**Fixed-wing VTOL cargo drone**

**Who and why**
- A small drone builder supplies survey and logistics crews. They fly small, heavy loads and downward-looking instruments to sites without a runway.
- Volume: 60 a year.

**Mission**
- Takes off and lands vertically, and cruises on its wing at 22 m/s.
- Take-off mass: 35 kg at most.
- Payload: 10 kg, in a box of 250 x 170 x 80 mm.
- Instruments look down through a clear opening of 70 mm or more.
- Flight time on the wing: 2.5 hours.
- Working radius: 50 km, after 3 minutes of hover and with a fifth of the energy in reserve.

**Fits into**
- Hangar container: 4 m wide.
- Van: no section longer than 1.6 m.
- Two people rig it in 15 minutes with hand keys.
- Fleet battery packs: 22.2 V, 25 Ah, 2.55 kg, 210 x 90 x 70 mm. The drives run on 44.4 V.

**Loads and environment**
- 4 g in gusts and pull-outs at 35 kg.
- -20 to 45 °C, with flights in rain.

**Safety**
- One blown battery fuse must leave enough power to hover and land.
- A key on the aircraft and a remote stop must each cut every drive without the autopilot.
- Nobody may have to reach past a rotor to use the key.

**Cost**
- Build cost without packs: under EUR 12,000.
- All tooling together: under EUR 40,000.

**Design reasoning**

**What 35 kg asks for**

The weight is 343 N, or 86 N on each of four lift rotors. A 660 mm rotor needs about 870 W of ideal power for that. At 70% efficiency and 4,700 rpm this is 2.5 N·m. All four draw about 130 A at 44.4 V, or 5.8 kW.

Cruise at 22 m/s should take about 1 kW, an estimate still to be flown. Hover must therefore stay short and the wing must do the travelling.

| Choice | Option | Result |
|---|---|---|
| Way of flying | Multicopter | 2.22 kWh / 5.8 kW = 23 minutes: out |
| | Tilting lift rotors | 216 mm pitch at 6,300 rpm advances 22.7 m/s, so almost no thrust is left at cruise: out |
| | **Fixed lift rotors and a pusher** | 305 mm pitch at 6,500 rpm advances 33 m/s, and nothing tilts |
| Packs | Two | 1.1 hours, and only one string |
| | Six | 3.3 hours, but only 1 to 2 kg of payload |
| | **Four** | 2.2 hours, in two strings |
| Shells and skins | Moulded carbon | Lighter, but 19 moulds and hand lay-up |
| | **Formed plastic, rolled sheet** | Seven forming tools, plus simple bending forms for the tail skins; heavier |

The tooling limit settles the last choice, though neither set of tools has been priced. Its price is payload.

**Wing area and where it parts**

At 1.0 m² and an estimated maximum lift coefficient of 1.65, the wing stalls at 18.4 m/s. With 0.8 m² it would stall at 20.6 m/s, too close to cruise. The rotors help until 21 m/s. The span is 3.5 m.

Half the span exceeds the van's 1.6 m, so each wing parts 590 mm from the centre, just outboard of its boom. Rotor loads then never cross the outer joint. The fuselage parts at 1,202 mm.

**Tubes that carry 4 g**

- **Joiner, 30 x 2.3 mm, 7075.** Half the lift at 4 g is 686 N, acting 0.71 m outboard of the fuselage web. That gives 487 N·m / 1,289 mm³ = 378 MPa, with no relief from wing weight. Yield is about 460 MPa. A 25 x 1.4 mm tube here would see 840 MPa.
- **Outer spar, 25 x 1.4 mm.** It slides into the joiner. At the joint it sees 212 N·m / 580 mm³ = 366 MPa.
- **Rear tube, 22 x 1.5 mm.** If a front rotor pulls 154 N while the rear one idles, the wing twists with 86 N·m. Over the 122 mm between the tubes that is 700 N, and about 103 MPa at the root rib.

The skins are 0.5 mm aluminium inboard and 0.4 mm outboard, bonded over plywood ribs and a spar web. Three 8 mm stringers stiffen the outer upper skin, which should buckle at about 5.7 g, still to be tested.

**Booms, rotors and ground clearance**

The rotors hang under the booms, so their wake misses the tubes. The price is low blades, about 215 mm above the ground. The front tips pass about 45 mm ahead of the legs.

Each boom is a 40 x 1 mm 7075 tube. Full thrust on both its rotors, 530 mm ahead of the front bolts and 398 mm behind the rear ones, gives about 73 N·m and 105 MPa at the forward 20 mm hole for the motor leads. The hole's edge sees about three times that, still under yield, but its fatigue life has to be worked out.

The aircraft stands on two legs and the ventral fin. An upright pusher blade clears the ground by less than 10 mm. A magnet and a sensor therefore let the controller park the blades level.

**Torque on each axis**

| Axis | Needed | Available |
|---|---|---|
| Four lift rotors | 2.5 N·m in hover | 2.5 rated, 4.5 peak; 616 N full thrust in all |
| Pusher | about 1.7 N·m in cruise | 2.4 rated, 4 peak |
| Ailerons, ruddervators, rudder | 1.0 N·m at 28 m/s | 1.5 rated, 2.4 peak |

The rotors are driven directly. Two 6901 bearings carry each shaft, and 154 N of thrust is about a tenth of one bearing's static rating.

The last row takes an aileron at 28 m/s with a hinge-moment coefficient of 1: 480 Pa x 0.643 m x (0.058 m)². The other surfaces are shorter. A 4 g pull-out needs at least 37 m/s, where the same sum gives 1.8 N·m. That is above the rating, so the autopilot must cut the travel at such speeds. Arm and horn are both 24 mm, so the linkage runs one to one.

The shallow tail alone gives an estimated 5.5 N·m of yaw against 11 N·m of adverse yaw. A rudder in the fin adds about 7. That makes 12.5 N·m, a thin margin to prove in flight.

**Pieces, materials and processes at 60 a year**

| Pieces | Material | Process | What it asks of the shape |
|---|---|---|---|
| Fuselage, cone, hatches, cabin | ASA, 2 mm | Formed, then routed or milled | Walls lean off the tool |
| Wing skins | 6061 sheet | Laser, curled, rolled | Straight lines along the span |
| Tail skins | ASA, 1.2 mm | Laser, bent hot | The same |
| Ailerons, ruddervators | ASA | Sawn from one hollow profile | One section for all four |
| Frames, ribs, floors | Plywood, 4 mm | Laser, sealed | Flat; tenons and halved joints locate them |
| Pods, legs, fin, tips, horns | PA12 | Powder printing | Split to fit the printer |
| Spars, booms | 7075 tube | Cut, drilled | Constant section |
| Heat sinks; spacers, firewall | 6061 | Milled; turned | Simple setups |

ASA grows more than aluminium. Each 643 mm aileron therefore has 1.8 mm of room at each end.

**Two strings, two ways to stop**

Each string of two packs has 200 A plugs, a 150 A fuse and a solid-state switch. One fuse can carry the 130 A of hover. Full power takes 388 A, which the pair may carry only for a second or two.

Key and remote stop each open both switches' enable loops. The key sits on the right of the nose, 62 mm behind its tip, and is reached from ahead, between the front rotors. Two regulators are tapped ahead of the switches, so controls and radio stay alive after a stop.

Motors, propellers, controllers, servos, latches and avionics are bought. Heavy 8 AWG cable runs to the wing roots and tail. Three 12 AWG phase wires run through the boom to each lift motor. Plugs at the joints mate as the sections slide home, and the fuselage, inner-wing and pylon sockets float in rubber collars.

**Assembly and service**

1. Bond webs, decks, frames and floors on the joiner, and close the fuselage halves over them.
2. Screw the power tray in from below; its lugs face the cabin opening.
3. Build cone, wings, tail panels and cabin as separate sections; four M4 bolts hold each boom under its inner wing.
4. Slide the sections together. M4 screws lock the inner wings and tail panels; eight draw latches hold outer wings, tail cone and cabin.

Each latch pulls with 2 x 35 N/mm x 2.5 mm = 175 N. A cabin with 10 kg inside weighs about 430 N at 4 g against 350 N from its two latches, so it would open by about 0.6 mm. The springs have 1.2 mm left, but the cabin must stay shut, which takes springs of at least 43 N/mm at the same 2.5 mm.

**Check against the brief**

- **35 kg, vertical take-off:** the mass is met by limiting the load. Hover at 35 kg is to be tested, since it takes all of the motors' rated 2.5 N·m.
- **10 kg payload:** missed. The cabin is meant for it, but the 27.7 kg mass budget leaves 7.3 kg. A piece-by-piece estimate of 29 kg leaves 6 kg. Is that enough for the buyer, or may the tooling cost more, for lighter shells and skins of moulded carbon? Their 2.9 m² weigh about 4.5 kg now and would weigh about 2.6 kg at 0.9 kg/m², so the payload would still reach only about 8 kg.
- **2.5 hours:** missed. About 2.2 hours to empty packs, and 1.5 hours to plan on. Would the buyer give up payload for time? Two more packs make it 3.3 hours to empty, but only 2.4 to plan on, after hover and reserve. They leave only 1 to 2 kg, and little room in the cabin, where they would have to go since the nose is full.
- **50 km radius:** to be tested; 1.5 hours at 22 m/s gives 59 km.
- **22 m/s cruise:** to be tested, at 1.2 times the estimated stall speed.
- **Cargo box:** met; 288 x 190 x 96 mm is clear.
- **View down:** met, 79 mm.
- **4 m container:** met, 3.50 m.
- **1.6 m sections:** met, 1.40 m for the fuselage with its pitot tube. An inner wing with its boom is 1.27 m long, if its propellers are taken off or turned across; left in line with the boom, they make it 1.76 m.
- **15-minute rigging:** to be tested.
- **4 g:** missed by the cabin's latches, which need the stiffer springs to hold 10 kg. The rest is to be tested; the joiner has a calculated factor of only 1.2 to yield, and bonds and skins need a load test.
- **Fleet packs and 44.4 V:** met; the nose holds four of 210 x 90 x 70 mm, and two in series give 2 x 22.2 V.
- **Temperature and rain:** to be tested. Seals and drains are fitted.
- **One blown fuse:** to be tested. The 130 A of steady hover passes the other 150 A fuse, but the 210 A of transition exceeds it. The autopilot reads both strings' currents, and must therefore be set to stop the pusher at once whenever the lift rotors run on one string, which leaves the 130 A of hover; in cruise the pusher runs on. The test must show that the fuse lasts until then, and through a landing on low packs, which draws more.
- **Key and remote stop:** met for cutting the drives. The key's place is missed: a hand reaches it between the front rotors, about 170 mm from the nearer one's blade tips. The remote stop lets the crew stand clear. Before release, the key must move to a wing tip, over 0.6 m outboard of the blades, and that wing's joints need plugs with four more contacts for the two loops, which a shake test must show to stay closed in flight, since one loose plug would open both loops and stop every drive. The model still has the key on the nose, and lacks these plugs.
- **Cost:** not costed; the EUR 12,000 for a build and the EUR 40,000 for tooling both need a priced list. Few forming tools, one shared profile, and laser-cut and printed pieces serve it.

design.py (build123d, millimetres) builds the pieces and their assembly, and ends with product, the parts list, where each made piece names the folder of its shop programs. Its other words: bodies: what moves as one, the first standing still; joins: how the copies of a body hold; joints: a tree, each at 0 in the pose drawn; loops: pins that close a linkage; cables: drawn only; order: each copy with the way it comes from, and how far; show: about six seconds of the product at work; carries: the load of its use; yearly: how many are made in a year; spec: the ratings, loads, sizes and flows of such a product; drives: what moves each axis; tools: tool points with their payload; balances: it walks, flies, swims or balances. Part 1 of 5:

FILE: design.py
"""Fixed-wing VTOL cargo drone, 35 kg. The nose tip is x = 0, +x is aft, the left side is -y.

Pieces and places are given for the right side; the left side is their mirror image, but for the whip antenna, the radio, the arming switch, the stop receiver and the rudder's linkage.
"""

import functools
import math
from bisect import bisect_right
from collections import namedtuple

from build123d import *


SIDES = (-1, 1)
GLUE = 0.15  # bond line
SEAM = 0.09  # each half of a shell stands so far off its parting plane
PLAY = 0.3  # across a socket that something is bonded in
SNUG, SLIP = 0.2, 0.4  # across a plate's hole for a tube that is bonded in it, and for one that slides
PROUD = 0.2  # what is fitted outside a formed skin stands so far off it, since its thickness scatters
BEAD = (6, 0.6)  # room for the bead of adhesive along the fuselage's seam: width, height
PLY = 4
PRINTED_WALL = 1.6
FOAM = 4
TAP_PILOT, TAP_CLEAR = 1.7, 2.5  # for 2.2 tapping screws
INSERT_D, M3_CLEAR = 4, 3.4

# Fuselage. Rows: x, half width, top, bottom, height of the widest line, fullness above and below
HULL = Pos(0, 0, 192) * Rot(0, -3.7, 0)
HULL_ROWS = (
    (0, 0, 0, 0, 0, 2, 2),
    (10, 28, 28, -26, 0, 2, 2),
    (40, 56, 60, -48, 0, 2, 2.1),
    (100, 87, 97, -71, 0, 2.1, 2.3),
    (200, 114, 127, -92, 0, 2.3, 2.6),
    (320, 130, 142, -108, 0, 2.3, 2.6),
    (470, 139, 146, -122, 0, 2.3, 2.6),
    (620, 140, 143, -130, 0, 2.3, 2.6),
    (800, 134, 133, -132, 0, 2.3, 2.5),
    (1000, 116, 112, -118, 0, 2.3, 2.4),
    (1200, 88, 88, -91, 0, 2.2, 2.2),
    (1400, 61, 62, -55, 0, 2.1, 2.1),
    (1600, 45, 44, -39, 0, 2, 2),
    (1780, 35, 35, -35, 0, 2, 2),
    (1840, 32, 32, -32, 0, 2, 2),
)
WALL = 2
ROOM, DRAFT = WALL + GLUE, 0.025  # the halves lean in from their seam
NOSE_X, JOINT_X, CONE_END = 4, 1202, 1780
JOINT_GAP = 0.3

# Doors: middle of the sill in the fuselage, length, corner radius, 1 above the sill or -1 below
NOSE_HATCH = (Pos(268, 0, 64) * Rot(0, -6, 0), 320, 30, 1)
REAR_HATCH = (Pos(1043, 0, 50) * Rot(0, 4.5, 0), 262, 22, 1)
CABIN = (Pos(622, 0, -12) * Rot(0, 3.7, 0), 330, 35, -1)
DOOR_GAP = 0.6
LAND_W, LAND_LAP, SEAL_T, SEAL_SQUEEZE, TONGUE_W = 6, 7, 2.4, 0.75, 36  # the land under a hatch, and its lap under the fuselage
TONGUE_X = (104, 917)  # front edges of the hatches at the spine
CATCH_Y, CATCH_REACH, CATCH_DROP = 45, 36, 9
PORT_X, PORT_OVAL, PORT_COLLAR, WINDOW_D, WINDOW_Z = -30, (-22, 76, 68), 90, 84, -119.5  # the oval: x, half length, half width
COOLER_X, COOLER_NOTCH, COOLER_SEAT = 1286, (126, 9), 4.5
VENT_X, VENT_Z, VENT_PITCH, VENT_COUNT, VENT_SIZE = 1534, -19, 13.5, 4, (27, 6)
ANTENNA_X, WHIP_X, WHIP_ANGLE, JACK_D, JACK_L, JACK_FLANGE = (646, 1286), 990, 79, 8, 11, 20
JACK_BASE, JACK_CROWN = (14, 2, 8), 0.5  # boss, thickness of the flange, height
PITOT_D, PITOT_SPIGOT, NOSE_TIP = 6, (21, 9), ((6, NOSE_X - GLUE), (16.5, 0.6), 42)  # the tip's arc: ends and radius
NOSE_VENT = (79, 136, 4)  # x, angle, diameter
RING_THREAD = (5, 13)
TAPE, TAPE_RUNS = (25, 0.5), {"Belly tape": (804, 1194, 180), "Cone tape": (1300, 1430, 0)}  # behind the longest free seams: from, to, angle

# Inside the fuselage
PLUG_FRAME_X, BAY_FRAME_X, CONE_FRAME_X, CABIN_WALL_X = 148, (436, 798), (1460, 1604), (471, 763)
JOINT_FRAME_X = (JOINT_X - PLY / 2, JOINT_X + PLY / 2)  # the latches draw them face to face
PACK_FLOOR_Z, DECK_Z, REAR_TRAY_Z, CABIN_FLOOR_Z = -58, 4, -10, -96  # upper faces
DECK, WEB_Y, WEB_NOTCH, RAIL = (43, 148), 68, (480, 734), (234, 22)  # a deck, from its bay frame, and a rail: length, width; the notch: from, to
TENON, WEB_TENON_Z, TENON_Y, FLOOR_TENON_Y = 30, 76, 40, 96
PACK, PACK_X, PACK_GAP = (210, 90, 70), 321, 0.3
STRAP_X, STRAP_W, STRAP_T, STRAP_SLOT, STOP = (275, 370), 25, 1.5, 4, (150, 16)
PACK_PLUGS, LEAD_RISE = [(24, z) for z in (-24, 22)], 12  # y, z; a pack's leads leave it so far above their plug
STOP_X = [PACK_X + k * ((PACK[0] + PLY) / 2 + FOAM) for k in SIDES]
FUSE, FUSE_AT, SMALL_FUSE, SMALL_FUSE_AT = (62, 18, 20), (322, 101), (28, 11, 14), (398, 111)
NUT_PLATE, NUT_THREAD = (16, 12, 6), (4, 0.7)
TRAY_X, TRAY, TRAY_TOP, TRAY_BAYS = 607, (250, 250, 1.5), 44, ((540, 34), (660, 50))  # its bays are open aft, for the cables: from, half width
TRAY_SCREWS = [(TRAY_X + i * 100, j * (WEB_Y - PLY / 2 - NUT_PLATE[1] / 2)) for j in SIDES for i in SIDES]
GUARD_T, GUARD_POST, GUARD_POSTS = 1, 40, [(TRAY_X + i * 68, j * 68) for j in SIDES for i in SIDES]
CLINCH_HOLE = 4.2
BOARD_X, BOARD, BOARD_CORNER, BOARD_HOLE, STANDOFF = 612, (120, 100, 1.6), 3, 3.2, 8
BOARD_HOLES = [(x, y) for x in (-54, 30) for y in (-43, 43)]
TRAY_Z = TRAY_TOP - TRAY[2]
BOARD_Z = TRAY_TOP - STANDOFF  # the board hangs face down
PACK_TERMINALS = [(x, side * 35, side * 90) for side in SIDES for x in (12, -12)]  # x, y, way of the lug; plus, then minus
DRIVE_TERMINALS = [(48, (k - 2.5) * 17, 0) for k in range(6)]
TERMINAL, LUG_RISE, LUG_L, TERMINAL_PINS, TERMINAL_HOLE = (13, 13, 13.5), 4.5, 21, (2.54, 2.54, 5, 5), 1.5
JOINT_PINS, POWER_PLUG_Z, SIGNAL_PLUG_Z = [(side * 66, 0) for side in SIDES], -28, 20
# Cased modules: length, width, height
MONITOR, REGULATOR, RECEIVER, RADIO, AIR_SENSOR = (22, 26, 34), (55, 28, 14), (50, 36, 14), (70, 45, 18), (24, 22, 12)
AUTOPILOT, PORT_PITCH, MAIN_SWITCH, STOP_RECEIVER = (95, 46, 26), (74, 13), (50, 32, 22), (30, 26, 10)
SWITCH_STUDS, MONITOR_EYE, SIDE_PORT = 30, (14, 24.5), (36, 6, 4)  # the eye: diameter, height; the autopilot's long socket: width, height, depth
SWITCH_AT, MONITOR_AT, STOP_RECEIVER_AT, REGULATOR_AT = ((x, 99) for x in (510, 574, 652, 700))
AUTOPILOT_X, RECEIVER_AT, RADIO_AT = 512, (1110, 42), (1010, -42)
KEY_D, KEY_L, KEY_X, KEY_ANGLE = 12, 22, 62, 52  # the arming key switch, on the right of the nose: it is reached from ahead, along the axis
BUNG_D = 12  # the hole over a wing lock screw
TRAY_MODULES = {
    "Main switch": (MAIN_SWITCH, [(SWITCH_AT[0], side * SWITCH_AT[1]) for side in SIDES]),
    "Power monitor": (MONITOR, [(MONITOR_AT[0], side * MONITOR_AT[1]) for side in SIDES]),
    "Regulator": (REGULATOR, [(REGULATOR_AT[0], side * REGULATOR_AT[1]) for side in SIDES]),
    "Stop receiver": (STOP_RECEIVER, [STOP_RECEIVER_AT]),
}
# Connectors: width, height, length of each half
ROOT_PLUG, POWER_PLUG, SIGNAL_PLUG = (40, 16, 42), (36, 18, 26), (14, 8, 16)
ROOT_MATE_Y, POWER_PINS, PLUG_GRIP, COLLAR_W = 98, 18, 0.04, 2  # a socket that mates blind floats in a soft collar

# Wing and tail. Plans: chord at the centre, sweep of the leading and trailing edges, thickness, camber, blunting of the nose along the span, skin
WING = Pos(514, 0, 317) * Rot(0, 2, 0)
TAIL = Pos(1413, 0, 373) * Rot(15, 0, 0)
INNER_SKIN, OUTER_SKIN, TAIL_SKIN = 0.5, 0.4, 1.2
WING_PLAN = (372, 0.017, -0.076, 0.13, 0.08, 0.01, INNER_SKIN)  # a high-lift section with one nose radius; it stalls near 18.4 m/s at 35 kg, and 16.5 unloaded
OUTER_PLAN = (*WING_PLAN[:-1], OUTER_SKIN)
TAIL_PLAN = (272, 0.66, 0.3, 0.13, 0, 0, TAIL_SKIN)
EDGE, BLADE_EDGE = 1.2, 0.8  # half the thickness of a trailing edge
RIB_NOSE, RIB_FLANGE = 12, 6  # a rib begins so far behind the leading edge, and its windows leave so much
ROOT_GAP, SPLIT_Y = 2, 590
ROOT_SEAL = (3, 2.5, 5)  # foam tape in that gap: thickness, reach above and below the edge of a skin
TIP_Y = 1562  # the printer's room parts wing and winglet here
TAIL_ROOT_Y, TAIL_TIP_Y = 35, 350
WINGLET_ROWS = (  # y, rise, edges, camber
    (1590, 7, 38, 256, 0.075),
    (1620, 20, 56, 258, 0.07),
    (1660, 40, 86, 262, 0.06),
    (1695, 58, 124, 267, 0.05),
    (1725, 76, 170, 274, 0.04),
    (1750, 94, 228, 281, 0.03),
)
TAIL_TIP_ROWS = ((365, 241, 381), (380, 255, 385), (394, 274, 389), (406, 298, 392), (415, 327, 393), (420, 358, 392))  # y, edges
PYLON_ROWS = ((322, 1378, 1684, 66), (340, 1394, 1683, 54), (357, 1411, 1682, 46), (373, 1430, 1681, 48))  # z, edges, thickness
FIN_ROWS = ((68, 1554, 1717, 15.5), (130, 1500, 1708, 19), (180, 1457, 1700, 22), (230, 1413, 1692, 25), (276, 1373, 1685, 28))
SKID_ROWS = ((2.5, 1640, 1727, 12), (8, 1617, 1726, 12.5), (18, 1599, 1724.5, 13), (32, 1586, 1722.5, 14), (50, 1570, 1720, 15), FIN_ROWS[0])
FIN = Pos(FIN_ROWS[-1][1], 0, FIN_ROWS[-1][0]) * Rot(-90, 0, 0)  # as a panel, whose span runs down
FIN_PLAN = (312, 0.87, 0.154, 0.09, 0, 0, BLADE_EDGE)
FIN_WEB, FIN_LEAD_X = (1617, -30, 173), 1545  # a web inside the fin: x at the ground, lean, start; where the servo's lead enters the cone
SKID_PIN, SKID_PIN_X = (9, 6), (1590, 1636)  # hollow pins: diameter, length
KEEL_DRAIN, SKID_DRAIN = 8, (1630, 15, 3)  # rain from the vents leaves at the tail joint, and on the right of the skid: x, z, diameter
POST_X, POST_Z, PEG_X, PEG_D, ROOT_FLANGE = 1585, (172, 372), 1500, 6, (7, 3)  # a post ties fin, cone and pylon; their flanges: width, thickness
MAIN_SPAR, REAR_SPAR, PIN_SPAR = (100, 20.5), (222, 26), (222, 22)  # x, z
JOINER, OUTER_SPAR, REAR_TUBE, REAR_PIN, TAIL_SPAR, FIN_POST = (30, 2.3), (25, 1.4), (22, 1.5), (12, 1), (12, 2), (14, 1)  # diameter, wall
NOSE_TUBES = {"inner": ((8, 0.5), 130, 588), "outer": ((8, 0.5), 592, 1558)}  # bonded behind the seam of the leading edge: section, ends
NOSE_TUBE_Z = 0.2
WING_SLEEVE, REAR_TUBE_PIN = (32, 0.8), 30  # the joiner's guide in an inner wing
JOINER_LEAD_IN, SPAR_LEAD_IN, PIN_LEAD_IN = 1.5, 0.8, 0.5  # chamfers on the tubes that slide in at rigging
# Three stringers and the spar web keep the outer wing's upper skin from buckling up to 5.7 g at 35 kg: section, share of the chord
STRINGER, STRINGER_AT = (8, 0.5), (0.235, 0.48, 0.59)
SPAR_WEBS = {"inner": (254, 18), "outer": (118, 20)}  # x, and the height at which web and ribs are halved into each other
WEB_WINDOW, AILERON_LEAD = (54, 16, 68), (138, 21, 14)  # length, height, pitch; the lead's hole in the outer ribs: x, z, diameter
GROWTH = 2  # ASA grows and shrinks more than metal: a tail spar or hinge rod is bonded at one end, and has this room at the other, and an aileron is so much shorter
JOINER_HALF, OUTER_SPAR_Y, REAR_TUBE_Y, REAR_PIN_Y = SPLIT_Y - FOAM, (400, 986), (40, 246), (568, 776)
WINGLET_SPIGOT = 10
TIP_RIB_Y = TIP_Y - WINGLET_SPIGOT - GLUE - PLY / 2
ROOT_RIB_Y, INNER_RIB_Y, OUTER_RIB_Y = 136, (240, 342, 470), (770, 980, 1270)
FITTING = (76, 242, 42, 2.5)  # on each root rib and side web: from, to, top, thickness
JOINT_RIB_Y = (SPLIT_Y - PLY / 2, SPLIT_Y + PLY / 2)  # the latch draws them face to face
SLEEVE_Y, STRINGER_Y = (ROOT_RIB_Y - PLY / 2, SPLIT_Y), (SPLIT_Y + 1, OUTER_RIB_Y[-1] + 5)
CABLE_X, CABLE_Z, LOCK_L, LOCK_FLOOR, LOCK_TOP, SPAR_BLOCK_T = 160, 26, 24, 2, 17.5, 12
LOCK_Y = WEB_Y - PLY / 2 - FITTING[3] - LOCK_L / 2
TAIL_RIB_Y, FALSE_SPAR_X = TAIL_ROOT_Y + PLY / 2, -14
HEAT_SINK_AT, WING_SINK, TAIL_SINK, SINK_BASE = (163, 406), (84, 100, 8, 6), (120, 52, 7, 8), 2.5  # length, width, height and pitch of the fins
DRAIN_AT, DRAIN = (48, 240), (36, 3)  # a slot in the lower skin, to both sides of the first rib
SINK_FRAME, SINK_THREAD = (100, 122, 3), (2, 0.4)
LIFT_ESC, PUSHER_ESC, LIFT_ESC_PITCH = (34, 70, 14), (76, 36, 17), 37

# Control surfaces: x aft of the hinge, y along it from the horn
SURFACE_CHORD, SURFACE_NOSE, SURFACE_WALL, HINGE_D = 58, 8.5, 1, 3
AILERON = (OUTER_PLAN, 1135, 14.5, -270, 375)  # plan, y of the horn, z of the hinge, ends
RUDDERVATOR = (TAIL_PLAN, 125, 0, -66, 216)
RUDDER = (FIN_PLAN, 156, 0, -120, 80, 10.5)  # its servo lies on the right, under a cover that stands so far off the middle
RUDDER_NOSE, RUDDER_GAP, RUDDER_LIP, RUDDER_END, RUDDER_PINS = 5, 0.6, 3.2, 10, (16, 45)  # the cove's lips end so far ahead of the hinge; solid ends; pins
END_PLAY, ARM, ROD, HORN_T = 0.8, 24, 77, 3
MIDDLE_LUGS, LUG_SLOT, LUG_TENON = (-55, 160), (6, 7), (2.5, 8)  # of an aileron; the slot: width, reach behind the hinge; the tenon: z, height
SERVO, SERVO_LUGS, SERVO_SHAFT = (35.5, 29, 15), 43, -8.75
SERVO_TOP, SERVO_TAB = -7, (-15, -13)  # y from the arm: the case's face, and its lugs
COVER, COVER_Y, COVER_SCREWS, SERVO_WINDOW = (62, 60, 1.5), -17, (50, 51), (54, 42)
BUSH_D, BUSH_L, BUSH_FLANGE, LINK_HOLE = 4, 3.4, (6, 0.8), 2.1
TAIL_SPAR_X, TAIL_PLUG_X, TAIL_PIN_X, TAIL_STUB, TAIL_SPAR_END = -24, -100, -150, 26, 252

# Booms
BOOM = Pos(0, 555, 281)
BOOM_TUBE, ROTOR_X, POD_SOCKET = (40, 1), (56, 1156), 62
PIN_D, POD_PIN_X, LEG_PEG = 4, 70, (26.5, 18, 5)  # pins set pods and saddle square to the boom, and pegs the leg: y, z, diameter
LEAD_HOLE, GROMMET_WALL = 20, 1.5
POD_ROWS = (
    (-85, 0, -14, -14, -14, 2, 2),
    (-80, 6, -10, -17, -14, 2, 2),
    (-65, 22, -1, -20, -14, 2.2, 3),
    (-45, 37, 10, -21.5, -13, 2.5, 3.5),
    (-20, 48, 20, -22, -12, 2.5, 4),
    (5, 51, 25, -22, -12, 2.5, 4),
    (30, 46, 26, -22, -10, 2.5, 3.5),
    (55, 32, 24, -22, -6, 2.3, 2.6),
    (80, 24, 22, -22, -1, 2, 2.1),
    (105, 21.5, 21.5, -21.5, 0, 2, 2),
)
FAIRING_ROWS = (
    (392, 21.5, 21.5, -21.5, 0, 2, 2),
    (430, 22.5, 22, -22.6, 0, 2, 2),
    (475, 24, 24, -23, 4, 2, 2),
    (503, 28, 29, -23, 11, 2, 2),
    (527, 33, 37, -23, 22, 2.2, 2),
    (560, 34, 44, -23, 29, 2.5, 2),
    (790, 34, 44, -23, 30, 2.5, 2),
    (825, 33, 33, -23, 20, 2.4, 2),
    (848, 29, 25.5, -23, 12, 2.2, 2),
    (868, 24, 23, -22.5, 5, 2, 2),
    (888, 21.5, 21.5, -21.5, 0, 2, 2),
)
FAIRING_BOSS = (430, 12, 25)  # on top, ahead of the wing: x, diameter, z
FAIRING_SPLIT = 560  # the printer's room parts leg and saddle here
PAD = (80, 13, 2.5)
LEG_ROWS = ((PAD[2], 498, 571, 13), (272, 417, 546, 26))  # z, edges, thickness
HARDPOINT_T, HARDPOINT_Y, BOLT_HOLE = 8, 24, 4.5
BOOM_BOLTS, SLEEVE = ((72, -1.5, 27.5), (244, 10.5, 24.5)), (8, 10)  # x in the wing, z of the hardpoint's lower and upper seats; a bolt's sleeve
MOTOR_Z, WELL_D, MOTOR_PLATE = 2, 90, (80, 66, 4)  # plate: diameter, across flats, thickness
POD_VENT = (-8, 14, 2)  # a slot in each side of the well: z, length, height
PLATE_PCD, PLATE_THREAD, INTAKE_D = 72, (3, 0.5), 60  # the pod is open over the plate, for the motor's air
PLATE_SLEEVE, PLATE_WASHER = (6, 3.2, 6), (9, 3.2, 0.8)  # the plate's screws clamp these, and not the nylon: diameter, bore, length

# Drives
LIFT_MOTOR, PUSHER_MOTOR = (86, 34), (70, 50)  # diameter, length
MOTOR_PCD, PROP_PCD, MOTOR_BASE, MOTOR_VENTS, TEETH, POLES = 35, 20, 6.5, (44, 15), 24, 28  # vents: circle, diameter
BEARING = (12, 24, 6)  # 6901
SPACER, PILOT_D, PILOT_L, SPACER_RECESS, HUB, CAP_T, PROP_HOLE = (27, 23), 10, 6, 16, (38, 12), 3, 3.4
PUSHER_FLANGE, PUSHER_SHAFT, PUSHER_HUB = 8, 42, (38, 18)
FIREWALL, FIREWALL_BORE, FIREWALL_WEB, FIREWALL_SCREW_X, SHAFT_HOLE = (61.8, 16), 54, 4, CONE_END - 10, 18
TAIL_RING, TAIL_RING_L, PARKING_SENSOR, PARKING_MAGNET = (65, 1.5), 24, (22, 6), (6, 3)
FIREWALL_VENTS = (39, 13)  # circle and diameter of four holes over the motor's vents; its leads pass the lowest
BLADE_ROWS = ((0.04, 22, 9), (0.11, 27, 8), (0.2, 44, 7), (0.32, 58, 6), (0.5, 56, 5), (0.68, 46, 4), (0.84, 34, 3), (0.94, 22, 2.4), (1, 9, 1.8))  # share of the radius, chord, thickness
LIFT_PROP, PUSHER_PROP = (660, 216, 22), (610, 305, 34)  # diameter, pitch, steepest blade angle
ROTORS = (("front left rotor", 5, 1), ("rear left rotor", 95, -1), ("front right rotor", 10, -1), ("rear right rotor", 5, 1))  # blade angle; 1 turns clockwise, seen from above
PUSHER_ANGLE = 8

# Draw latches
LATCH_REACH, LATCH_SCREWS, LATCH_BASE, LATCH_PAD = 37, 12, 1.2, (20, 10, 3)
LEVER_PIVOT, BAIL_PIVOT, HOOK, LATCH_PIN = (11, 0, 6), (0, 0, 4), (1.5, 0, 4.8), 2  # the bail pulls under the pivot, past centre
BAIL, BAIL_TAIL, BAIL_THREAD, TRUNNION = (18, 2.5), 21, 13, (4, 6, 5)  # between its legs, wire; behind the pivot; an eye of the trunnion
# Two springs of 35 N/mm, 2.5 shorter than free, pull with 175 N and have 1.2 left; the nuts set that, over 3 each way, at the first rigging
LATCH_SPRING, LATCH_SPRING_FREE = (5.4, 3, 12), 14.5  # diameter, bore, fitted length
CABIN_LATCH_X, CABIN_LATCH_ANGLE = 629, 84.5
WING_LATCH_X = 136
LATCH_THREAD, PAD_CROWN = (3, 0.5), 75
# A cabin latch pulls outside two free rims. Under lever and keeper, a long pad on a rail keeps each from curling in
RIM_PAD, RIM_PADS = (55, 20, 3), ((-33, 180), (-6, 145))  # where each pad starts, from the middle of its screws, and its crown
RIM_RAILS, RAIL_NOTCH = ((TRAY[1] / 2 + 1, 3, 6), (115, -30, PLY)), RIM_PAD[1] + 2  # inner edge, upper face, thickness; the power tray passes between the upper two


# ---------------------------------------------------------------- places


def at(place, x=0, y=0, z=0):
    return (place * Pos(x, y, z)).position


def way(place, x, y, z):
    return at(place, x, y, z) - place.position


def flip(v, side):
    return Vector(v.X, side * v.Y, v.Z)


def sided(place, side, even="XZ"):
    """The place on that side for a piece that is symmetric about its own plane `even`."""
    if side > 0:
        return place
    x, z = flip(way(place, 1, 0, 0), side), flip(way(place, 0, 0, 1), side)
    return Location(Plane(flip(place.position, side), -x if even == "YZ" else x, -z if even == "XY" else z))


def steps(first, last, count):
    return [first + (last - first) * k / (count - 1) for k in range(count)]


def grid(length, width):
    return [(i * length / 2, j * width / 2) for i in SIDES for j in SIDES]


def circle_of(d, count=4, start=45):
    return [(d / 2 * math.cos(a), d / 2 * math.sin(a)) for k in range(count) for a in [math.radians(start + 360 * k / count)]]


def spots(points, z=0):
    return [Pos(x, y, z) for x, y in points]


def solve(gap, low, high):
    """Where gap changes its sign between low and high."""
    for _ in range(26):
        middle = (low + high) / 2
        low, high = (middle, high) if (gap(middle) > 0) == (gap(low) > 0) else (low, middle)
    return low


UP = (Align.CENTER, Align.CENTER, Align.MIN)
DOWN = (Align.CENTER, Align.CENTER, Align.MAX)
OVER = Rot(180, 0, 0)
ALONG_Y = Rot(-90, 0, 0)  # z of the piece points to +y
FORWARD = Rot(0, -90, 0)  # z of the piece points to -x
ACROSS = Location(Plane.YZ)  # a frame: x of the piece is y, and its y is up
UPRIGHT = Location(Plane.XZ)  # a rib or web: y of the piece is up


def block(place, length, width, low, high):
    return Solid.make_box(length, width, high - low, Plane(place * Pos(-length / 2, -width / 2, low)))


def round_bar(place, d, low, high):
    return Solid.make_cylinder(d / 2, high - low, Plane(place * Pos(0, 0, low)))


def cut(*shapes):
    add(shapes, mode=Mode.SUBTRACT)


# ---------------------------------------------------------------- oval bodies: fuselage, pods, fairings


@functools.cache
def blend(rows, x):
    """The row at x, on curves that pass through the rows and never overshoot them. A body that starts in a point gets a round nose."""
    warp = (lambda v: math.sqrt(max(v - rows[0][0], 0))) if rows[0][1] == 0 else (lambda v: v)
    knots = [warp(r[0]) for r in rows]
    k = min(max(bisect_right(knots, warp(x)) - 1, 0), len(rows) - 2)
    h = knots[k + 1] - knots[k]
    t = (warp(x) - knots[k]) / h

    def slope(j, i):
        p, q = ((rows[m + 1][i] - rows[m][i]) / (knots[m + 1] - knots[m]) for m in (max(j - 1, 0), min(j, len(rows) - 2)))
        return 2 * p * q / (p + q) if p * q > 0 else 0

    return [(1 + 2 * t) * (1 - t) ** 2 * rows[k][i] + t * t * (3 - 2 * t) * rows[k + 1][i] + h * t * (1 - t) * ((1 - t) * slope(k, i) - t * slope(k + 1, i)) for i in range(1, 7)]


def oval_point(rows, x, angle, inset=0):
    """The point at that angle from the top, toward +y, and so far under the skin."""

    def radius(x, angle):
        half, top, bottom, mid, above, below = blend(rows, x)
        s, c = math.sin(math.radians(angle)), math.cos(math.radians(angle))
        high, n = (top - mid, above) if c > 0 else (mid - bottom, below)
        return (abs(s / half) ** n + ((abs(c) + DRAFT * abs(s)) / high) ** n) ** (-1 / n)

    r = radius(x, angle)
    if inset:
        r -= inset * math.hypot(1, radius(x + 0.5, angle) - radius(x - 0.5, angle), math.degrees(radius(x, angle + 0.5) - radius(x, angle - 0.5)) / r)
    return Vector(x, r * math.sin(math.radians(angle)), blend(rows, x)[3] + r * math.cos(math.radians(angle)))


def oval_curve(rows, x, inset, side, shift=0, count=17):
    points = [oval_point(rows, x, side * a, inset) + Vector(0, shift, 0) for a in steps(0, 180, count)]
    ends = [Vector(0, side * k, -DRAFT) * (a - b).length * math.cos(math.pi / 2 / (count - 1)) for a, b, k in ((points[0], points[1], 1), (points[-1], points[-2], -1))]
    return Edge.make_spline(points, ends, parameters=list(range(count)), scale=False)


def stations(rows, first, last):
    """Where a loft takes its sections: close together at a round nose and at both ends."""
    nose, tail = rows[0][0], rows[-1][0]
    if rows[0][1]:
        xs = steps(first, last, round((last - first) / 16) + 2)
    else:
        a, b = (math.sqrt((x - nose) / (tail - nose)) for x in (first, last))
        xs = [nose + (tail - nose) * u * u for u in steps(a, b, round(32 * (b - a)) + 4)]
    return sorted(xs + [end + share * (xs[k] - end) for end, k in ((first, 1), (last, -2)) for share in (0.15, 0.45)])


@functools.cache
def oval_body(rows, first, last, inset=0):
    return Solid.make_loft([Wire([oval_curve(rows, x, inset, side) for side in SIDES]) for x in stations(rows, first, last)])


@functools.cache
def hull_half(first, last):
    """The right half of the fuselage's skin, open at both ends."""
    wires = []
    for x in stations(HULL_ROWS, first, last):
        outer, inner = (oval_curve(HULL_ROWS, x, inset, 1, SEAM) for inset in (0, WALL))
        wires.append(Wire([outer, Edge.make_line(outer @ 1, inner @ 1), inner, Edge.make_line(inner @ 0, outer @ 0)]))
    return Solid.make_loft(wires)


hull_point = functools.partial(oval_point, HULL_ROWS)
hull_body = functools.partial(oval_body, HULL_ROWS)


def hull_width(x, z, inset=ROOM):
    return hull_point(x, solve(lambda a: hull_point(x, a, inset).Z - z, 0, 180), inset).Y


def hull_top(x, y, inset=ROOM):
    return hull_point(x, solve(lambda a: hull_point(x, a, inset).Y - y, 0, 90), inset).Z


def hull_seat(x, angle):
    """A place on the skin: z is its normal, x points aft."""
    aft, around = hull_point(x + 1, angle) - hull_point(x - 1, angle), hull_point(x, angle + 1) - hull_point(x, angle - 1)
    off_seam = SEAM * (angle > 0) if angle % 180 else 0
    return Location(Plane(hull_point(x, angle) + Vector(0, off_seam, 0), aft, aft.cross(around)))


def under_skin(seat, points):
    """The place under a seat at which a face with those corners meets the inside of the skin."""

    def room(depth):
        corners = [at(seat * Pos(0, 0, -depth), *point) for point in points]
        skin = [hull_point(p.X, math.degrees(math.atan2(abs(p.Y), p.Z)), WALL + GLUE / 2) for p in corners]
        return min(math.hypot(q.Y + SEAM, q.Z) - math.hypot(p.Y, p.Z) for p, q in zip(corners, skin))

    return seat * Pos(0, 0, -solve(room, 0, 8))


def frame_outline(x, inset=ROOM):
    """What fits across the fuselage at x."""
    points = [min((hull_point(x + d, a, inset) for d in (-PLY / 2, PLY / 2)), key=lambda p: math.hypot(p.Y, p.Z)) for a in range(0, 360, 10)]
    return Face(Wire([Edge.make_spline([Vector(p.Y, p.Z) for p in reversed(points)], periodic=True)]))


def floor_outline(first, last, top):
    """What fits along the fuselage at that height."""
    edge = [Vector(x, min(hull_width(x, z, ROOM - SEAM / 2) for z in (top, top - PLY))) for x in steps(first, last, 9)]
    left = [flip(p, -1) for p in edge]
    return Face(Wire([Edge.make_spline(left), Edge.make_line(left[-1], edge[-1]), Edge.make_spline(edge[::-1]), Edge.make_line(edge[0], left[0])]))


def door_outline(door, gap=0):
    """A door seen from the side, in its own frame."""
    _, length, corner, up = door
    with BuildSketch(Plane.XZ) as outline:
        with Locations((0, up * 100)):
            RectangleRounded(length + 2 * gap, 200 + 2 * gap, corner + gap)
    return outline.sketch


def door_body(door, inset):
    """The fuselage about a door, in the door's frame."""
    place, length, _, _ = door
    reach = length / 2 + 30 + inset
    return hull_body(place.position.X - reach, place.position.X + reach, inset).moved(place.inverse())


# ---------------------------------------------------------------- aerofoils

Foil = namedtuple("Foil", "lead chord thick camber edge blunt", defaults=[0])


def foil_at(plan, y):
    chord, lead, trail, thick, camber, blunt, skin = plan
    chord += (trail - lead) * y
    return Foil(lead * y, chord, thick * chord, camber * chord, skin, blunt * y)


def hollow(foil, wall):
    return Foil(foil.lead + wall * 1.2, foil.chord - wall * 8, foil.thick - wall * 2, foil.camber, foil.edge / (1 + wall))


def foil_height(foil, x, up):
    """A NACA four-digit section, cambered most at half its chord, with a blunt trailing edge: the upper (1) or lower (-1) face at x."""
    lead, chord, thick, camber, edge, blunt = foil
    s = min(max((x - lead) / chord, 0), 1)
    half = 5 * thick * (0.2969 * math.sqrt(s) - 0.126 * s - 0.3516 * s**2 + 0.2843 * s**3 - 0.1036 * s**4) + edge * s + blunt * math.sqrt(s) * (1 - s) ** 14
    return camber * 4 * s * (1 - s) + up * half


def foil_points(foil, up, inset=0, count=15):
    """From the leading to the trailing edge, so far under the skin."""
    lead, chord = foil[:2]
    points = [Vector(lead + inset, 0, 0)]
    for angle in steps(0, 2.6, count)[1:]:
        x = lead + chord * (1 - math.cos(angle)) / (1 - math.cos(2.6))
        slope = (foil_height(foil, x, up) - foil_height(foil, x - 0.01, up)) / 0.01
        points.append(Vector(x, 0, foil_height(foil, x, up)) + Vector(slope, 0, -1).normalized() * up * inset)
    return points


def foil_curve(points, up):
    ends = [Vector(0, 0, up * (points[1] - points[0]).length), points[-1] - points[-2]]
    return Edge.make_spline(points, ends, parameters=list(range(len(points))), scale=False)


def foil_wire(foil, place, wall=0):
    """A section, or what that wall leaves free of it."""
    upper, lower = (foil_curve(foil_points(foil, up, wall)[: -2 if wall else None], up) for up in (1, -1))
    return Wire([upper, Edge.make_line(upper @ 1, lower @ 1), lower]).moved(place)


def blade(rows, wall=0):
    """An upright blade through rows of z, leading edge, trailing edge and thickness, or the room in it."""
    foils = [(z, Foil(lead, trail - lead, thick, 0, BLADE_EDGE)) for z, lead, trail, thick in rows]
    return Solid.make_loft([foil_wire(hollow(foil, wall), Pos(0, 0, z) * Rot(90, 0, 0)) for z, foil in foils], ruled=len(rows) < 3)


def skin_z(plan, point, up, inset=0):
    """Height of a panel's skin over a point of its plan."""
    foil = foil_at(plan, point.Y)
    slope = foil_height(foil, point.X + 0.5, up) - foil_height(foil, point.X - 0.5, up)
    return foil_height(foil, point.X, up) + up * (SEAM - inset * math.hypot(1, slope))


def skin_section(plan, y, up):
    outer, inner = (foil_curve(foil_points(foil_at(plan, y), up, inset), up) for inset in (0, plan[-1]))
    return Face(Wire([outer, Edge.make_line(outer @ 1, inner @ 1), inner, Edge.make_line(inner @ 0, outer @ 0)])).moved(Pos(0, y, up * SEAM))


def rib_outline(plan, place, first, last, thick=PLY, count=13, inset=GLUE):
    """What fits between a panel's skins, for an upright plate at that place."""
    sides = []
    for up in (-1, 1):
        along = [first + (last - first) * s**1.5 for s in steps(0, 1, count)]
        heights = [up * min(up * skin_z(plan, at(place, u, 0, d), up, plan[-1] + inset) for d in (-thick / 2, thick / 2)) for u in along]
        sides.append([Vector(u, z - place.position.Z) for u, z in zip(along, heights)])
    lower, upper = sides
    return Face(Wire([Edge.make_spline(lower), Edge.make_line(lower[-1], upper[-1]), Edge.make_spline(upper[::-1]), Edge.make_line(upper[0], lower[0])]))


def chord_rib(plan, y, last=None, thick=PLY):
    lead, chord = foil_at(plan, y)[:2]
    return rib_outline(plan, Pos(0, y, 0) * UPRIGHT, lead + RIB_NOSE, last or lead + chord - 22, thick)


def rib_window(plan, y, first, last):
    """Leaves a flange along each skin."""
    outline = rib_outline(plan, Pos(0, y, 0) * UPRIGHT, first, last, count=4, inset=RIB_FLANGE)
    add(outline.fillet_2d(5, outline.vertices()), mode=Mode.SUBTRACT)


def panel_room(plan, first, last):
    return Solid.make_loft([chord_rib(plan, y, thick=0).outer_wire().moved(Pos(0, y, 0) * UPRIGHT) for y in (first, last)], ruled=True)


@functools.cache
def root_points(up):
    """Where a skin of the inner wing meets the fuselage, seen from above."""
    to_hull, points = HULL.inverse() * WING, []
    for k in range(15):
        y = 100
        for _ in range(3):
            outer = foil_points(foil_at(WING_PLAN, y), up)[k]
            p = at(to_hull, outer.X, 0, outer.Z - (INNER_SKIN if up > 0 else 0))
            y = hull_width(p.X, p.Z, -ROOT_GAP) + SEAM
        points.append(Vector(outer.X, y))
    return points


def root_curve(up):
    points = root_points(up)
    return [points[0] + Vector(-6, 4 * up), *points[2:], points[-1] + (points[-1] - points[-2]).normalized() * 8]


def bay(plan, place, reach):
    """A flat cover that lies flush in the lower skin under that place: z points inward."""
    fore, mid, aft = (skin_z(plan, at(place, x), -1) for x in (-reach, 0, reach))
    return place * Pos(0, 0, (fore + 2 * mid + aft) / 4 - place.position.Z) * Rot(0, -math.degrees(math.atan2(aft - fore, 2 * reach)), 0)


def inside_skin(plan, place, length, width):
    """That place, raised until a flat plate lies on the inside of the lower skin."""
    points = [at(place, x, side * width / 2) for x in steps(-length / 2, length / 2, 9) for side in SIDES]
    return place * Pos(0, 0, max(skin_z(plan, p, -1, plan[-1] + GLUE / 2) - p.Z for p in points))


class Control:
    """A hinged surface with its servo and linkage: their places in the panel."""

    def __init__(self, plan, y, z, inner, outer, raised=0):
        self.plan, self.inner, self.outer, self.length = plan, inner, outer, outer - inner
        self.sweep = math.atan(plan[2])
        droop = math.asin(z / SURFACE_CHORD)
        self.hinge = Pos(sum(foil_at(plan, y)[:2]) - SURFACE_CHORD * math.cos(droop) / math.cos(self.sweep), y, z) * Rot(0, 0, -math.degrees(self.sweep))
        self.horn = self.hinge * Rot(0, math.degrees(droop), 0)
        self.surface = self.horn * Pos(0, (inner + outer) / 2, 0)
        self.lugs = [self.hinge * Pos(0, end, 0) * UPRIGHT for end in (inner - END_PLAY - PLY / 2, outer + END_PLAY + PLY / 2)]
        seat = self.hinge * Pos(-ROD - SERVO_SHAFT, COVER_Y, -raised)
        self.cover = seat if raised else bay(plan, seat, COVER[0] / 2)
        shaft = Pos(SERVO_SHAFT, -COVER_Y, COVER[2] + SERVO[2] / 2)
        for _ in range(3):
            self.cover *= Pos(((self.cover * shaft).position - self.hinge.position).length - ROD, 0, 0)
        self.servo = self.cover * shaft
        self.arm = Pos(self.servo.position - self.hinge.position) * self.horn
        self.pins = [place * Pos(0, HORN_T / 2, -ARM) * ALONG_Y for place in (self.arm, self.horn)]
        fore, aft = (pin.position for pin in self.pins)
        self.rod = Location(Plane(at(self.pins[0], z=BUSH_L / 2), aft - fore, way(self.hinge, 0, 1, 0)))

    def crossing(self, x, y):
        """Where the line that runs x aft of the hinge crosses the panel's station y."""
        return self.hinge * Pos(x, (y - at(self.hinge, x).Y) / math.cos(self.sweep), 0)

    def notch(self):
        """What the skins leave free for the surface, seen from above."""
        with BuildSketch(Pos(0, 0, -self.hinge.position.Z) * self.hinge) as outline:
            with Locations((50 - 6.5, (self.inner + self.outer) / 2)):
                RectangleRounded(100, self.length + 2.4, 3.2)
        return outline.sketch


def opening(place, size):
    """The window for a flush cover, seen from above."""
    x_dir = way(place, 1, 0, 0)
    with BuildSketch(Plane((place.position.X, place.position.Y, 0), (x_dir.X, x_dir.Y, 0))) as outline:
        RectangleRounded(size[0] + 1.6, size[1] + 1.6, 4.8)
    return outline.sketch


aileron, ruddervator, rudder = Control(*AILERON), Control(*RUDDERVATOR), Control(*RUDDER)
RUDDER_HINGE, RUDDER_COVER = FIN * rudder.hinge, sided(FIN * rudder.cover, -1, "YZ")
RUDDER_PIVOTS = [RUDDER_HINGE * Pos(0, end - out * RUDDER_END, 0) * Rot(-90 * out, 0, 0) for end, out in zip((rudder.inner, rudder.outer), SIDES)]
IN_HULL = HULL.inverse() * WING
MAIN_AXIS, REAR_AXIS, ROOT_AXIS = (at(IN_HULL, x, 0, z) for x, z in (MAIN_SPAR, REAR_SPAR, (CABLE_X, CABLE_Z)))
ROOT_TURN = math.degrees(math.asin(way(IN_HULL, 1, 0, 0).Z))
SINK_BAY = inside_skin(WING_PLAN, bay(WING_PLAN, Pos(*HEAT_SINK_AT), WING_SINK[0] / 2), *SINK_FRAME[:2]) * Pos(0, 0, -SINK_BASE)
COOLER = hull_seat(COOLER_X, 180) * OVER
COOLER_BAY = COOLER * Pos(0, 0, COOLER_SEAT - SINK_BASE)
BOOM_Y = BOOM.position.Y
TAIL_SPAR_ROOT = ruddervator.crossing(TAIL_SPAR_X, TAIL_ROOT_Y)
TAIL_LOCK = TAIL_SPAR_ROOT * Pos(0, -TAIL_STUB / 2, 9.5)
TAIL_PIN, TAIL_PLUG = (ruddervator.crossing(x, TAIL_ROOT_Y - SEAM) for x in (TAIL_PIN_X, TAIL_PLUG_X))
PYLON_LEAD = hull_seat(1528, 9)
WING_LOCK = Pos(REAR_SPAR[0], LOCK_Y, REAR_SPAR[1])
RING = hull_seat(MAIN_AXIS.X, 0).position
SPAR_BLOCK_TOP = round(RING.Z - ROOM - 0.5 - MAIN_AXIS.Z, 1)
FALSE_SPAR = aileron.hinge * Pos(FALSE_SPAR_X, 0, 0) * ACROSS
PUSHER = Pos(CONE_END + GLUE, 0, 0) * Rot(0, 90, 0)
FIREWALL_SCREWS = [Pos(FIREWALL_SCREW_X, 0, 0) * Rot(-a, 0, 0) * Pos(0, 0, TAIL_RING[0] / 2) for a in (45, 135)]
FIREWALL_TAPS = [Pos(0, 0, FIREWALL_SCREW_X - PUSHER.position.X) * Rot(0, 0, a) * ACROSS * Pos(0, 0, FIREWALL[0] / 2) for a in range(45, 360, 90)]
PHASE_X = [HEAT_SINK_AT[0] + k * LIFT_ESC_PITCH / 2 for k in SIDES]


def catch_seat(frame_x):
    """On the skin over a hatch's catch, which reaches forward from that frame."""
    x = frame_x - PLY / 2 - CATCH_REACH
    seat = hull_seat(x, solve(lambda a: hull_point(x, a).Y - CATCH_Y, 0, 90))
    normal = way(seat, 0, 0, 1)
    return Location(Plane(seat.position, (1, 0, 0), (0, normal.Y, normal.Z)))


def wing_seat(x, y):
    """On the upper skin: z is its normal, x points inboard."""
    fore, mid, aft = (Vector(u, y, skin_z(WING_PLAN, Vector(u, y), 1)) for u in (x - 1, x, x + 1))
    return Location(Plane(mid, (0, -1, 0), (aft - fore).cross(Vector(0, 1, 0))))


def cone_seat(x, angle):
    """On the tail cone's spine (0) or keel (180), at that x of the aircraft: z points straight up or down."""
    station = solve(lambda u: at(HULL, *hull_point(u, angle)).X - x, JOINT_X, CONE_END)
    return Pos(at(HULL, *hull_point(station, angle))) * Rot(angle, 0, 0)


def bung_seat():
    """On the skin over a wing lock screw."""
    point = at(IN_HULL * WING_LOCK, z=LOCK_TOP)
    for _ in range(3):
        point = at(IN_HULL * WING_LOCK, z=hull_top(point.X, point.Y, WALL / 2) - REAR_AXIS.Z)
    return hull_seat(point.X, math.degrees(math.atan2(point.Y, point.Z)))


def latch_seats(seat):
    """Of a latch's lever and keeper, x pointing from the one to the other. seat gives the place so far along that line."""
    pivot = at(seat(0), *BAIL_PIVOT)
    return [seat(0), seat(solve(lambda along: (at(seat(along), *HOOK) - pivot).length - LATCH_REACH, 25, 45))]


CATCHES = [catch_seat(x) for x in (BAY_FRAME_X[0], JOINT_FRAME_X[0])]
BUNG = bung_seat()
CABIN_LATCH = latch_seats(lambda along: hull_seat(CABIN_LATCH_X, CABIN_LATCH_ANGLE + math.degrees(along / 140)) * Rot(0, 0, 90))
UPPER_LATCH = latch_seats(lambda along: hull_seat(JOINT_X + 24 - along, 44) * Rot(0, 0, 180))
LOWER_LATCH = latch_seats(lambda along: hull_seat(JOINT_X - 24 + along, 138))
WING_LATCH = latch_seats(lambda along: wing_seat(WING_LATCH_X, SPLIT_Y + 15 - along))


def latch_holes(latch, end):
    """The two screws of a latch's lever (0), in line, or of its keeper (1), side by side."""
    return [latch[end] * Rot(0, 0, 90 * end) * Pos(k * LATCH_SCREWS / 2, 0, 0) for k in SIDES]


def rim_screws(end):
    """The screws of a cabin latch's lever (0) or keeper (1), on their pad."""
    return [(0, k * LATCH_SCREWS / 2) if end else (k * LATCH_SCREWS / 2, 0) for k in SIDES]


def rim_seat(end):
    """Of the pad under a cabin latch's lever (0) or keeper (1)."""
    (length, width, _), (start, crown) = RIM_PAD, RIM_PADS[end]
    angles = steps(start / crown, (start + length) / crown, 9)
    edges = [(crown * math.sin(a), side * width / 2, crown * (math.cos(a) - 1)) for a in angles for side in SIDES]
    return under_skin(CABIN_LATCH[end], edges) * Pos(0, 0, -SEAM * end)  # the cabin's shell has no seam


def holes(places, d, depth=6):
    return [(place, d, depth) for place in places]


# Holes that are drilled in the skins: place, diameter, depth
HULL_HOLES = [
    *holes(latch_holes(CABIN_LATCH, 0) + latch_holes(UPPER_LATCH, 1) + latch_holes(LOWER_LATCH, 0), M3_CLEAR),
    (hull_seat(ANTENNA_X[0], 0), JACK_D + 0.5, 6),
    (Pos(RING), 5.5, 6),
    (BUNG, BUNG_D, 6),
    (hull_seat(*NOSE_VENT[:2]), NOSE_VENT[2], 6),
]
KEY = hull_seat(KEY_X, KEY_ANGLE)
WHIP = sided(hull_seat(WHIP_X, WHIP_ANGLE), -1)
ONE_SIDED_HOLES = {-1: (WHIP, JACK_D + 0.5, 6), 1: (KEY, KEY_D + 0.2, 6)}
CONE_HOLES = [
    *holes(latch_holes(UPPER_LATCH, 0) + latch_holes(LOWER_LATCH, 1), M3_CLEAR),
    *holes(FIREWALL_SCREWS, 6.5),
    *((HULL.inverse() * cone_seat(x, angle), d + 0.25, 6) for x, d in ((POST_X, FIN_POST[0]), (PEG_X, PEG_D)) for angle in (0, 180)),
    (hull_seat(ANTENNA_X[1], 0), JACK_D + 0.5, 6),
    (PYLON_LEAD, 8, 6),
    (HULL.inverse() * cone_seat(FIN_LEAD_X, 180), 8, 6),
]
CABIN_HOLES = holes([CABIN[0].inverse() * sided(p, side) for side in SIDES for p in latch_holes(CABIN_LATCH, 1)], M3_CLEAR)
HATCH_HOLES = [holes([door[0].inverse() * sided(seat, side) for side in SIDES], M3_CLEAR) for door, seat in zip((NOSE_HATCH, REAR_HATCH), CATCHES)]
BOLT_PLACES = [(x, BOOM_Y + k * HARDPOINT_Y, low, high) for x, low, high in BOOM_BOLTS for k in SIDES]


def skin_holes(panel, up):
    """The holes in the upper or lower skin of the "inner" or "outer" wing."""
    if panel == "inner":
        bolts = [Pos(x, y, skin_z(WING_PLAN, Vector(x, y), up)) * Rot(90 - 90 * up, 0, 0) for x, y, _, _ in BOLT_PLACES]
        return holes(bolts, 8.5 if up > 0 else SLEEVE[0] + 2) + holes(latch_holes(WING_LATCH, 1) * (up > 0), M3_CLEAR)
    return holes(latch_holes(WING_LATCH, 0) * (up > 0 and panel == "outer"), M3_CLEAR)


def drill(bores):
    for place, d, depth in bores:
        cut(round_bar(place, d, -depth, 4))


# ---------------------------------------------------------------- fuselage shells


def hull_windows():
    """What is routed out of a fuselage half, seen from the side: doors, spar holes and the root plug's hole."""
    with BuildSketch(Plane.XZ) as spars:
        with Locations((MAIN_AXIS.X, MAIN_AXIS.Z)):
            Circle(JOINER[0] / 2 + 1)
        with Locations(Pos(REAR_AXIS.X, REAR_AXIS.Z) * Rot(0, 0, ROOT_TURN)):
            SlotOverall(REAR_TUBE[0] + 8, REAR_TUBE[0] + 2)
        with Locations(Pos(ROOT_AXIS.X, ROOT_AXIS.Z) * Rot(0, 0, ROOT_TURN)):
            SlotOverall(ROOT_PLUG[0] + 10, ROOT_PLUG[1] + 6)
    return [door_outline(door, DOOR_GAP).face().moved(door[0]) for door in (NOSE_HATCH, REAR_HATCH, CABIN)] + list(spars.sketch.faces())


def cooler_notch(gap=0):
    with BuildSketch(COOLER * UPRIGHT) as outline:
        with Locations((0, COOLER_NOTCH[1] - 20)):
            RectangleRounded(COOLER_NOTCH[0] + 6 - 2 * gap, 40 - 2 * gap, 8.5 - gap)
    return outline.sketch.face()

def vents():
    with BuildSketch(Plane.XZ) as slots:
        with Locations([(VENT_X + k * VENT_PITCH, VENT_Z) for k in range(VENT_COUNT)]):
            SlotOverall(*VENT_SIZE, rotation=90)
    return list(slots.sketch.faces())


def handed(side):
    if side < 0:
        mirror(about=Plane.XZ, mode=Mode.REPLACE)


@functools.cache
def make_fuselage_half(side):
    with BuildPart() as half:
        add(hull_half(NOSE_X, JOINT_X - JOINT_GAP))
        for window in hull_windows():
            extrude(window, 200, both=True, mode=Mode.SUBTRACT)
        drill(HULL_HOLES)
        handed(side)
        drill([ONE_SIDED_HOLES[side]])
    return half.part.fix()


@functools.cache
def make_tail_cone_half(side):
    with BuildPart() as half:
        add(hull_half(JOINT_X + JOINT_GAP, CONE_END))
        for window in [cooler_notch(), *vents()]:
            extrude(window, 200, both=True, mode=Mode.SUBTRACT)
        drill(CONE_HOLES)
        handed(side)
    return half.part


def door_shell(door):
    add(door_body(door, 0))
    cut(door_body(door, WALL))
    extrude(door_outline(door), 200, both=True, mode=Mode.INTERSECT)


def make_nose_hatch():
    with BuildPart() as hatch:
        door_shell(NOSE_HATCH)
        drill(HATCH_HOLES[0])
    return hatch.part


def make_rear_hatch():
    with BuildPart() as hatch:
        door_shell(REAR_HATCH)
        drill(HATCH_HOLES[1])
    return hatch.part


def make_cabin_shell():
    with BuildPart() as shell:
        door_shell(CABIN)
        cut(round_bar(Pos(PORT_X, 0, 0), PORT_COLLAR + 1, -150, -80))
        drill(CABIN_HOLES)
    return shell.part


def make_port_bezel():
    """The dark oval round the belly port, with a collar whose lip carries the window."""
    port, (x, *radii) = Pos(PORT_X, 0, WINDOW_Z), PORT_OVAL
    with BuildPart() as bezel:
        with BuildSketch(Plane((x, 0, WINDOW_Z + 20))):
            Ellipse(*radii)
        extrude(amount=-30)
        add(door_body(CABIN, -1.6), mode=Mode.INTERSECT)
        cut(door_body(CABIN, -PROUD))
        add(round_bar(port, PORT_COLLAR, -2, 8))
        cut(round_bar(port, WINDOW_D - 5, -10, 10), round_bar(port, WINDOW_D + PLAY, 0, 10))
    return bezel.part


def make_port_window():
    with BuildPart() as window:
        Cylinder(WINDOW_D / 2, 2, align=UP)
    return window.part


def make_hatch_tongue(x):
    """Bonded under a hatch's front edge."""
    with BuildPart() as tongue:
        add(block(Pos(x + 7, 0, 0), 32, TONGUE_W, 50, 160))
        add(hull_body(x - 20, x + 35, ROOM), mode=Mode.INTERSECT)
        cut(hull_body(x - 20, x + 35, ROOM + 2.5))
    return tongue.part


def door_band(door, gaps, insets):
    """What lies between two outlines of a door, and between two depths under the skin."""
    outer, inner = (Solid.extrude(door_outline(door, gap).face().moved(Pos(0, -200, 0)), (0, 400, 0)) for gap in gaps)
    return (door_body(door, insets[0]) & outer).cut(door_body(door, insets[1]), inner)


def at_tongue(door, wider):
    return block(Pos(-door[1] / 2, 0, 0), 60, TONGUE_W + 2 * wider, 0, 150)


def make_hatch_land(door, half):
    """Bonded under the edge of a hatch's opening, it carries the seal, and dips under the tongue.

    The printer's room parts it into a front (-1) and a rear half (1)
    """
    seat, dip = WALL + SEAL_T - SEAL_SQUEEZE, ROOM + 7.5
    with BuildPart() as land:
        add(door_band(door, (LAND_LAP, -LAND_W), (ROOM, dip + PRINTED_WALL)))
        cut(door_body(door, seat + PRINTED_WALL).cut(at_tongue(door, 1 + PRINTED_WALL)))
        cut(door_band(door, (DOOR_GAP, -2 * LAND_W), (1, seat)), at_tongue(door, 1).cut(door_body(door, dip)))
        split(bisect_by=Plane.YZ.offset(half * SEAM), keep=Keep.TOP if half > 0 else Keep.BOTTOM)
    return land.part


def make_hatch_seal(door):
    """Foam tape on the land, from one side of the tongue round to the other."""
    with BuildPart() as seal:
        add(door_band(door, (-0.4, 0.4 - LAND_W), (WALL - SEAL_SQUEEZE, WALL + SEAL_T - SEAL_SQUEEZE)))
        cut(at_tongue(door, 1))
    return seal.part


def make_seam_tape(first, last, angle):
    """Glass tape, laid wet behind a seam."""
    width, thick = TAPE
    with BuildPart() as tape:
        add(block(Pos((first + last) / 2, 0, 0) * Rot(angle, 0, 0), last - first, width, 0, 150))
        add(hull_body(first - 10, last + 10, ROOM), mode=Mode.INTERSECT)
        cut(hull_body(first - 12, last + 12, ROOM + thick))
    return tape.part


def make_root_seal(side):
    """Foam tape on the fuselage, all round the wing's root."""
    thick, above, below = ROOT_SEAL

    def outline(upper, lower, ends):
        curves = []
        for up, inset in ((1, upper), (-1, lower)):
            points = [foil_points(foil_at(WING_PLAN, p.Y), up, inset)[k] for k, p in enumerate(root_points(up))]
            points[0] = Vector(root_points(1)[0].X + ends, 0, -2)
            points[-1] -= Vector(ends, 0, 0)
            curves.append(foil_curve(points[:-2] if ends > 0 else points, up))
        face = Face(Wire([curves[0], Edge.make_line(curves[0] @ 1, curves[1] @ 1), curves[1]]))
        return Solid.extrude(face.moved(IN_HULL * Pos(0, 40, 0)), (0, 120, 0))

    with BuildPart() as seal:
        add(hull_body(490, 920, -thick) & outline(-above, -below, -4))
        cut(hull_body(480, 930, -GLUE), outline(below + 1, above, 5))
        handed(side)
    return seal.part


def make_hatch_catch():
    """Reaches from a frame, under the land, to the hatch's thumb screw."""
    with BuildPart() as catch:
        with Locations((CATCH_REACH / 2 - 2.5, 0, -CATCH_DROP)):
            Box(CATCH_REACH + 5, 12, 10, align=DOWN)
        with Locations((CATCH_REACH, 0, -CATCH_DROP)):
            Box(3, 18, 14, align=(Align.MAX, Align.CENTER, Align.MAX))
        Cylinder(4.5, CATCH_DROP + 1, align=DOWN)
        cut(round_bar(Pos(), INSERT_D, -4.5, 0), round_bar(Pos(), M3_CLEAR, -24, 0))
    return catch.part


def make_cooler_frame():
    """Fills the notch in the tail cone's belly and carries the pusher controller's heat sink."""
    span = (COOLER_X - 85, COOLER_X + 85)
    with BuildPart() as frame:
        extrude(cooler_notch(PLAY), 60, both=True)
        add(hull_body(*span), mode=Mode.INTERSECT)
        add(block(COOLER, COOLER_NOTCH[0] + 2, 96, 0, COOLER_NOTCH[1] + 3.5) & hull_body(*span, ROOM))
        with BuildSketch(COOLER * Pos(0, 0, COOLER_SEAT)):
            RectangleRounded(TAIL_SINK[0] + 1, TAIL_SINK[1] + 1, 4.5)
        extrude(amount=-10, mode=Mode.SUBTRACT)
        with BuildSketch(COOLER):
            RectangleRounded(PUSHER_ESC[0] + 18, PUSHER_ESC[1] + 8, 4)
            with Locations(sink_screws(TAIL_SINK)):
                Circle(TAP_PILOT / 2)
        extrude(amount=20, mode=Mode.SUBTRACT)
    return frame.part


def make_pitot_mount():
    """The tip of the nose, bored for the pitot tube."""
    (d, length), (tip, rim, _), bore = PITOT_SPIGOT, NOSE_TIP, PITOT_D / 2 + 0.1
    with BuildPart() as mount:
        with BuildSketch(Plane.XZ):
            with BuildLine():
                Polyline(rim, (rim[0], 0), (d / 2, 0), (d / 2, 0.5 - length), (d / 2 - 0.5, -length), (bore, -length), (bore, tip[1]), tip)
                RadiusArc(*NOSE_TIP)
            make_face()
        revolve(axis=Axis.Z)
    return mount.part
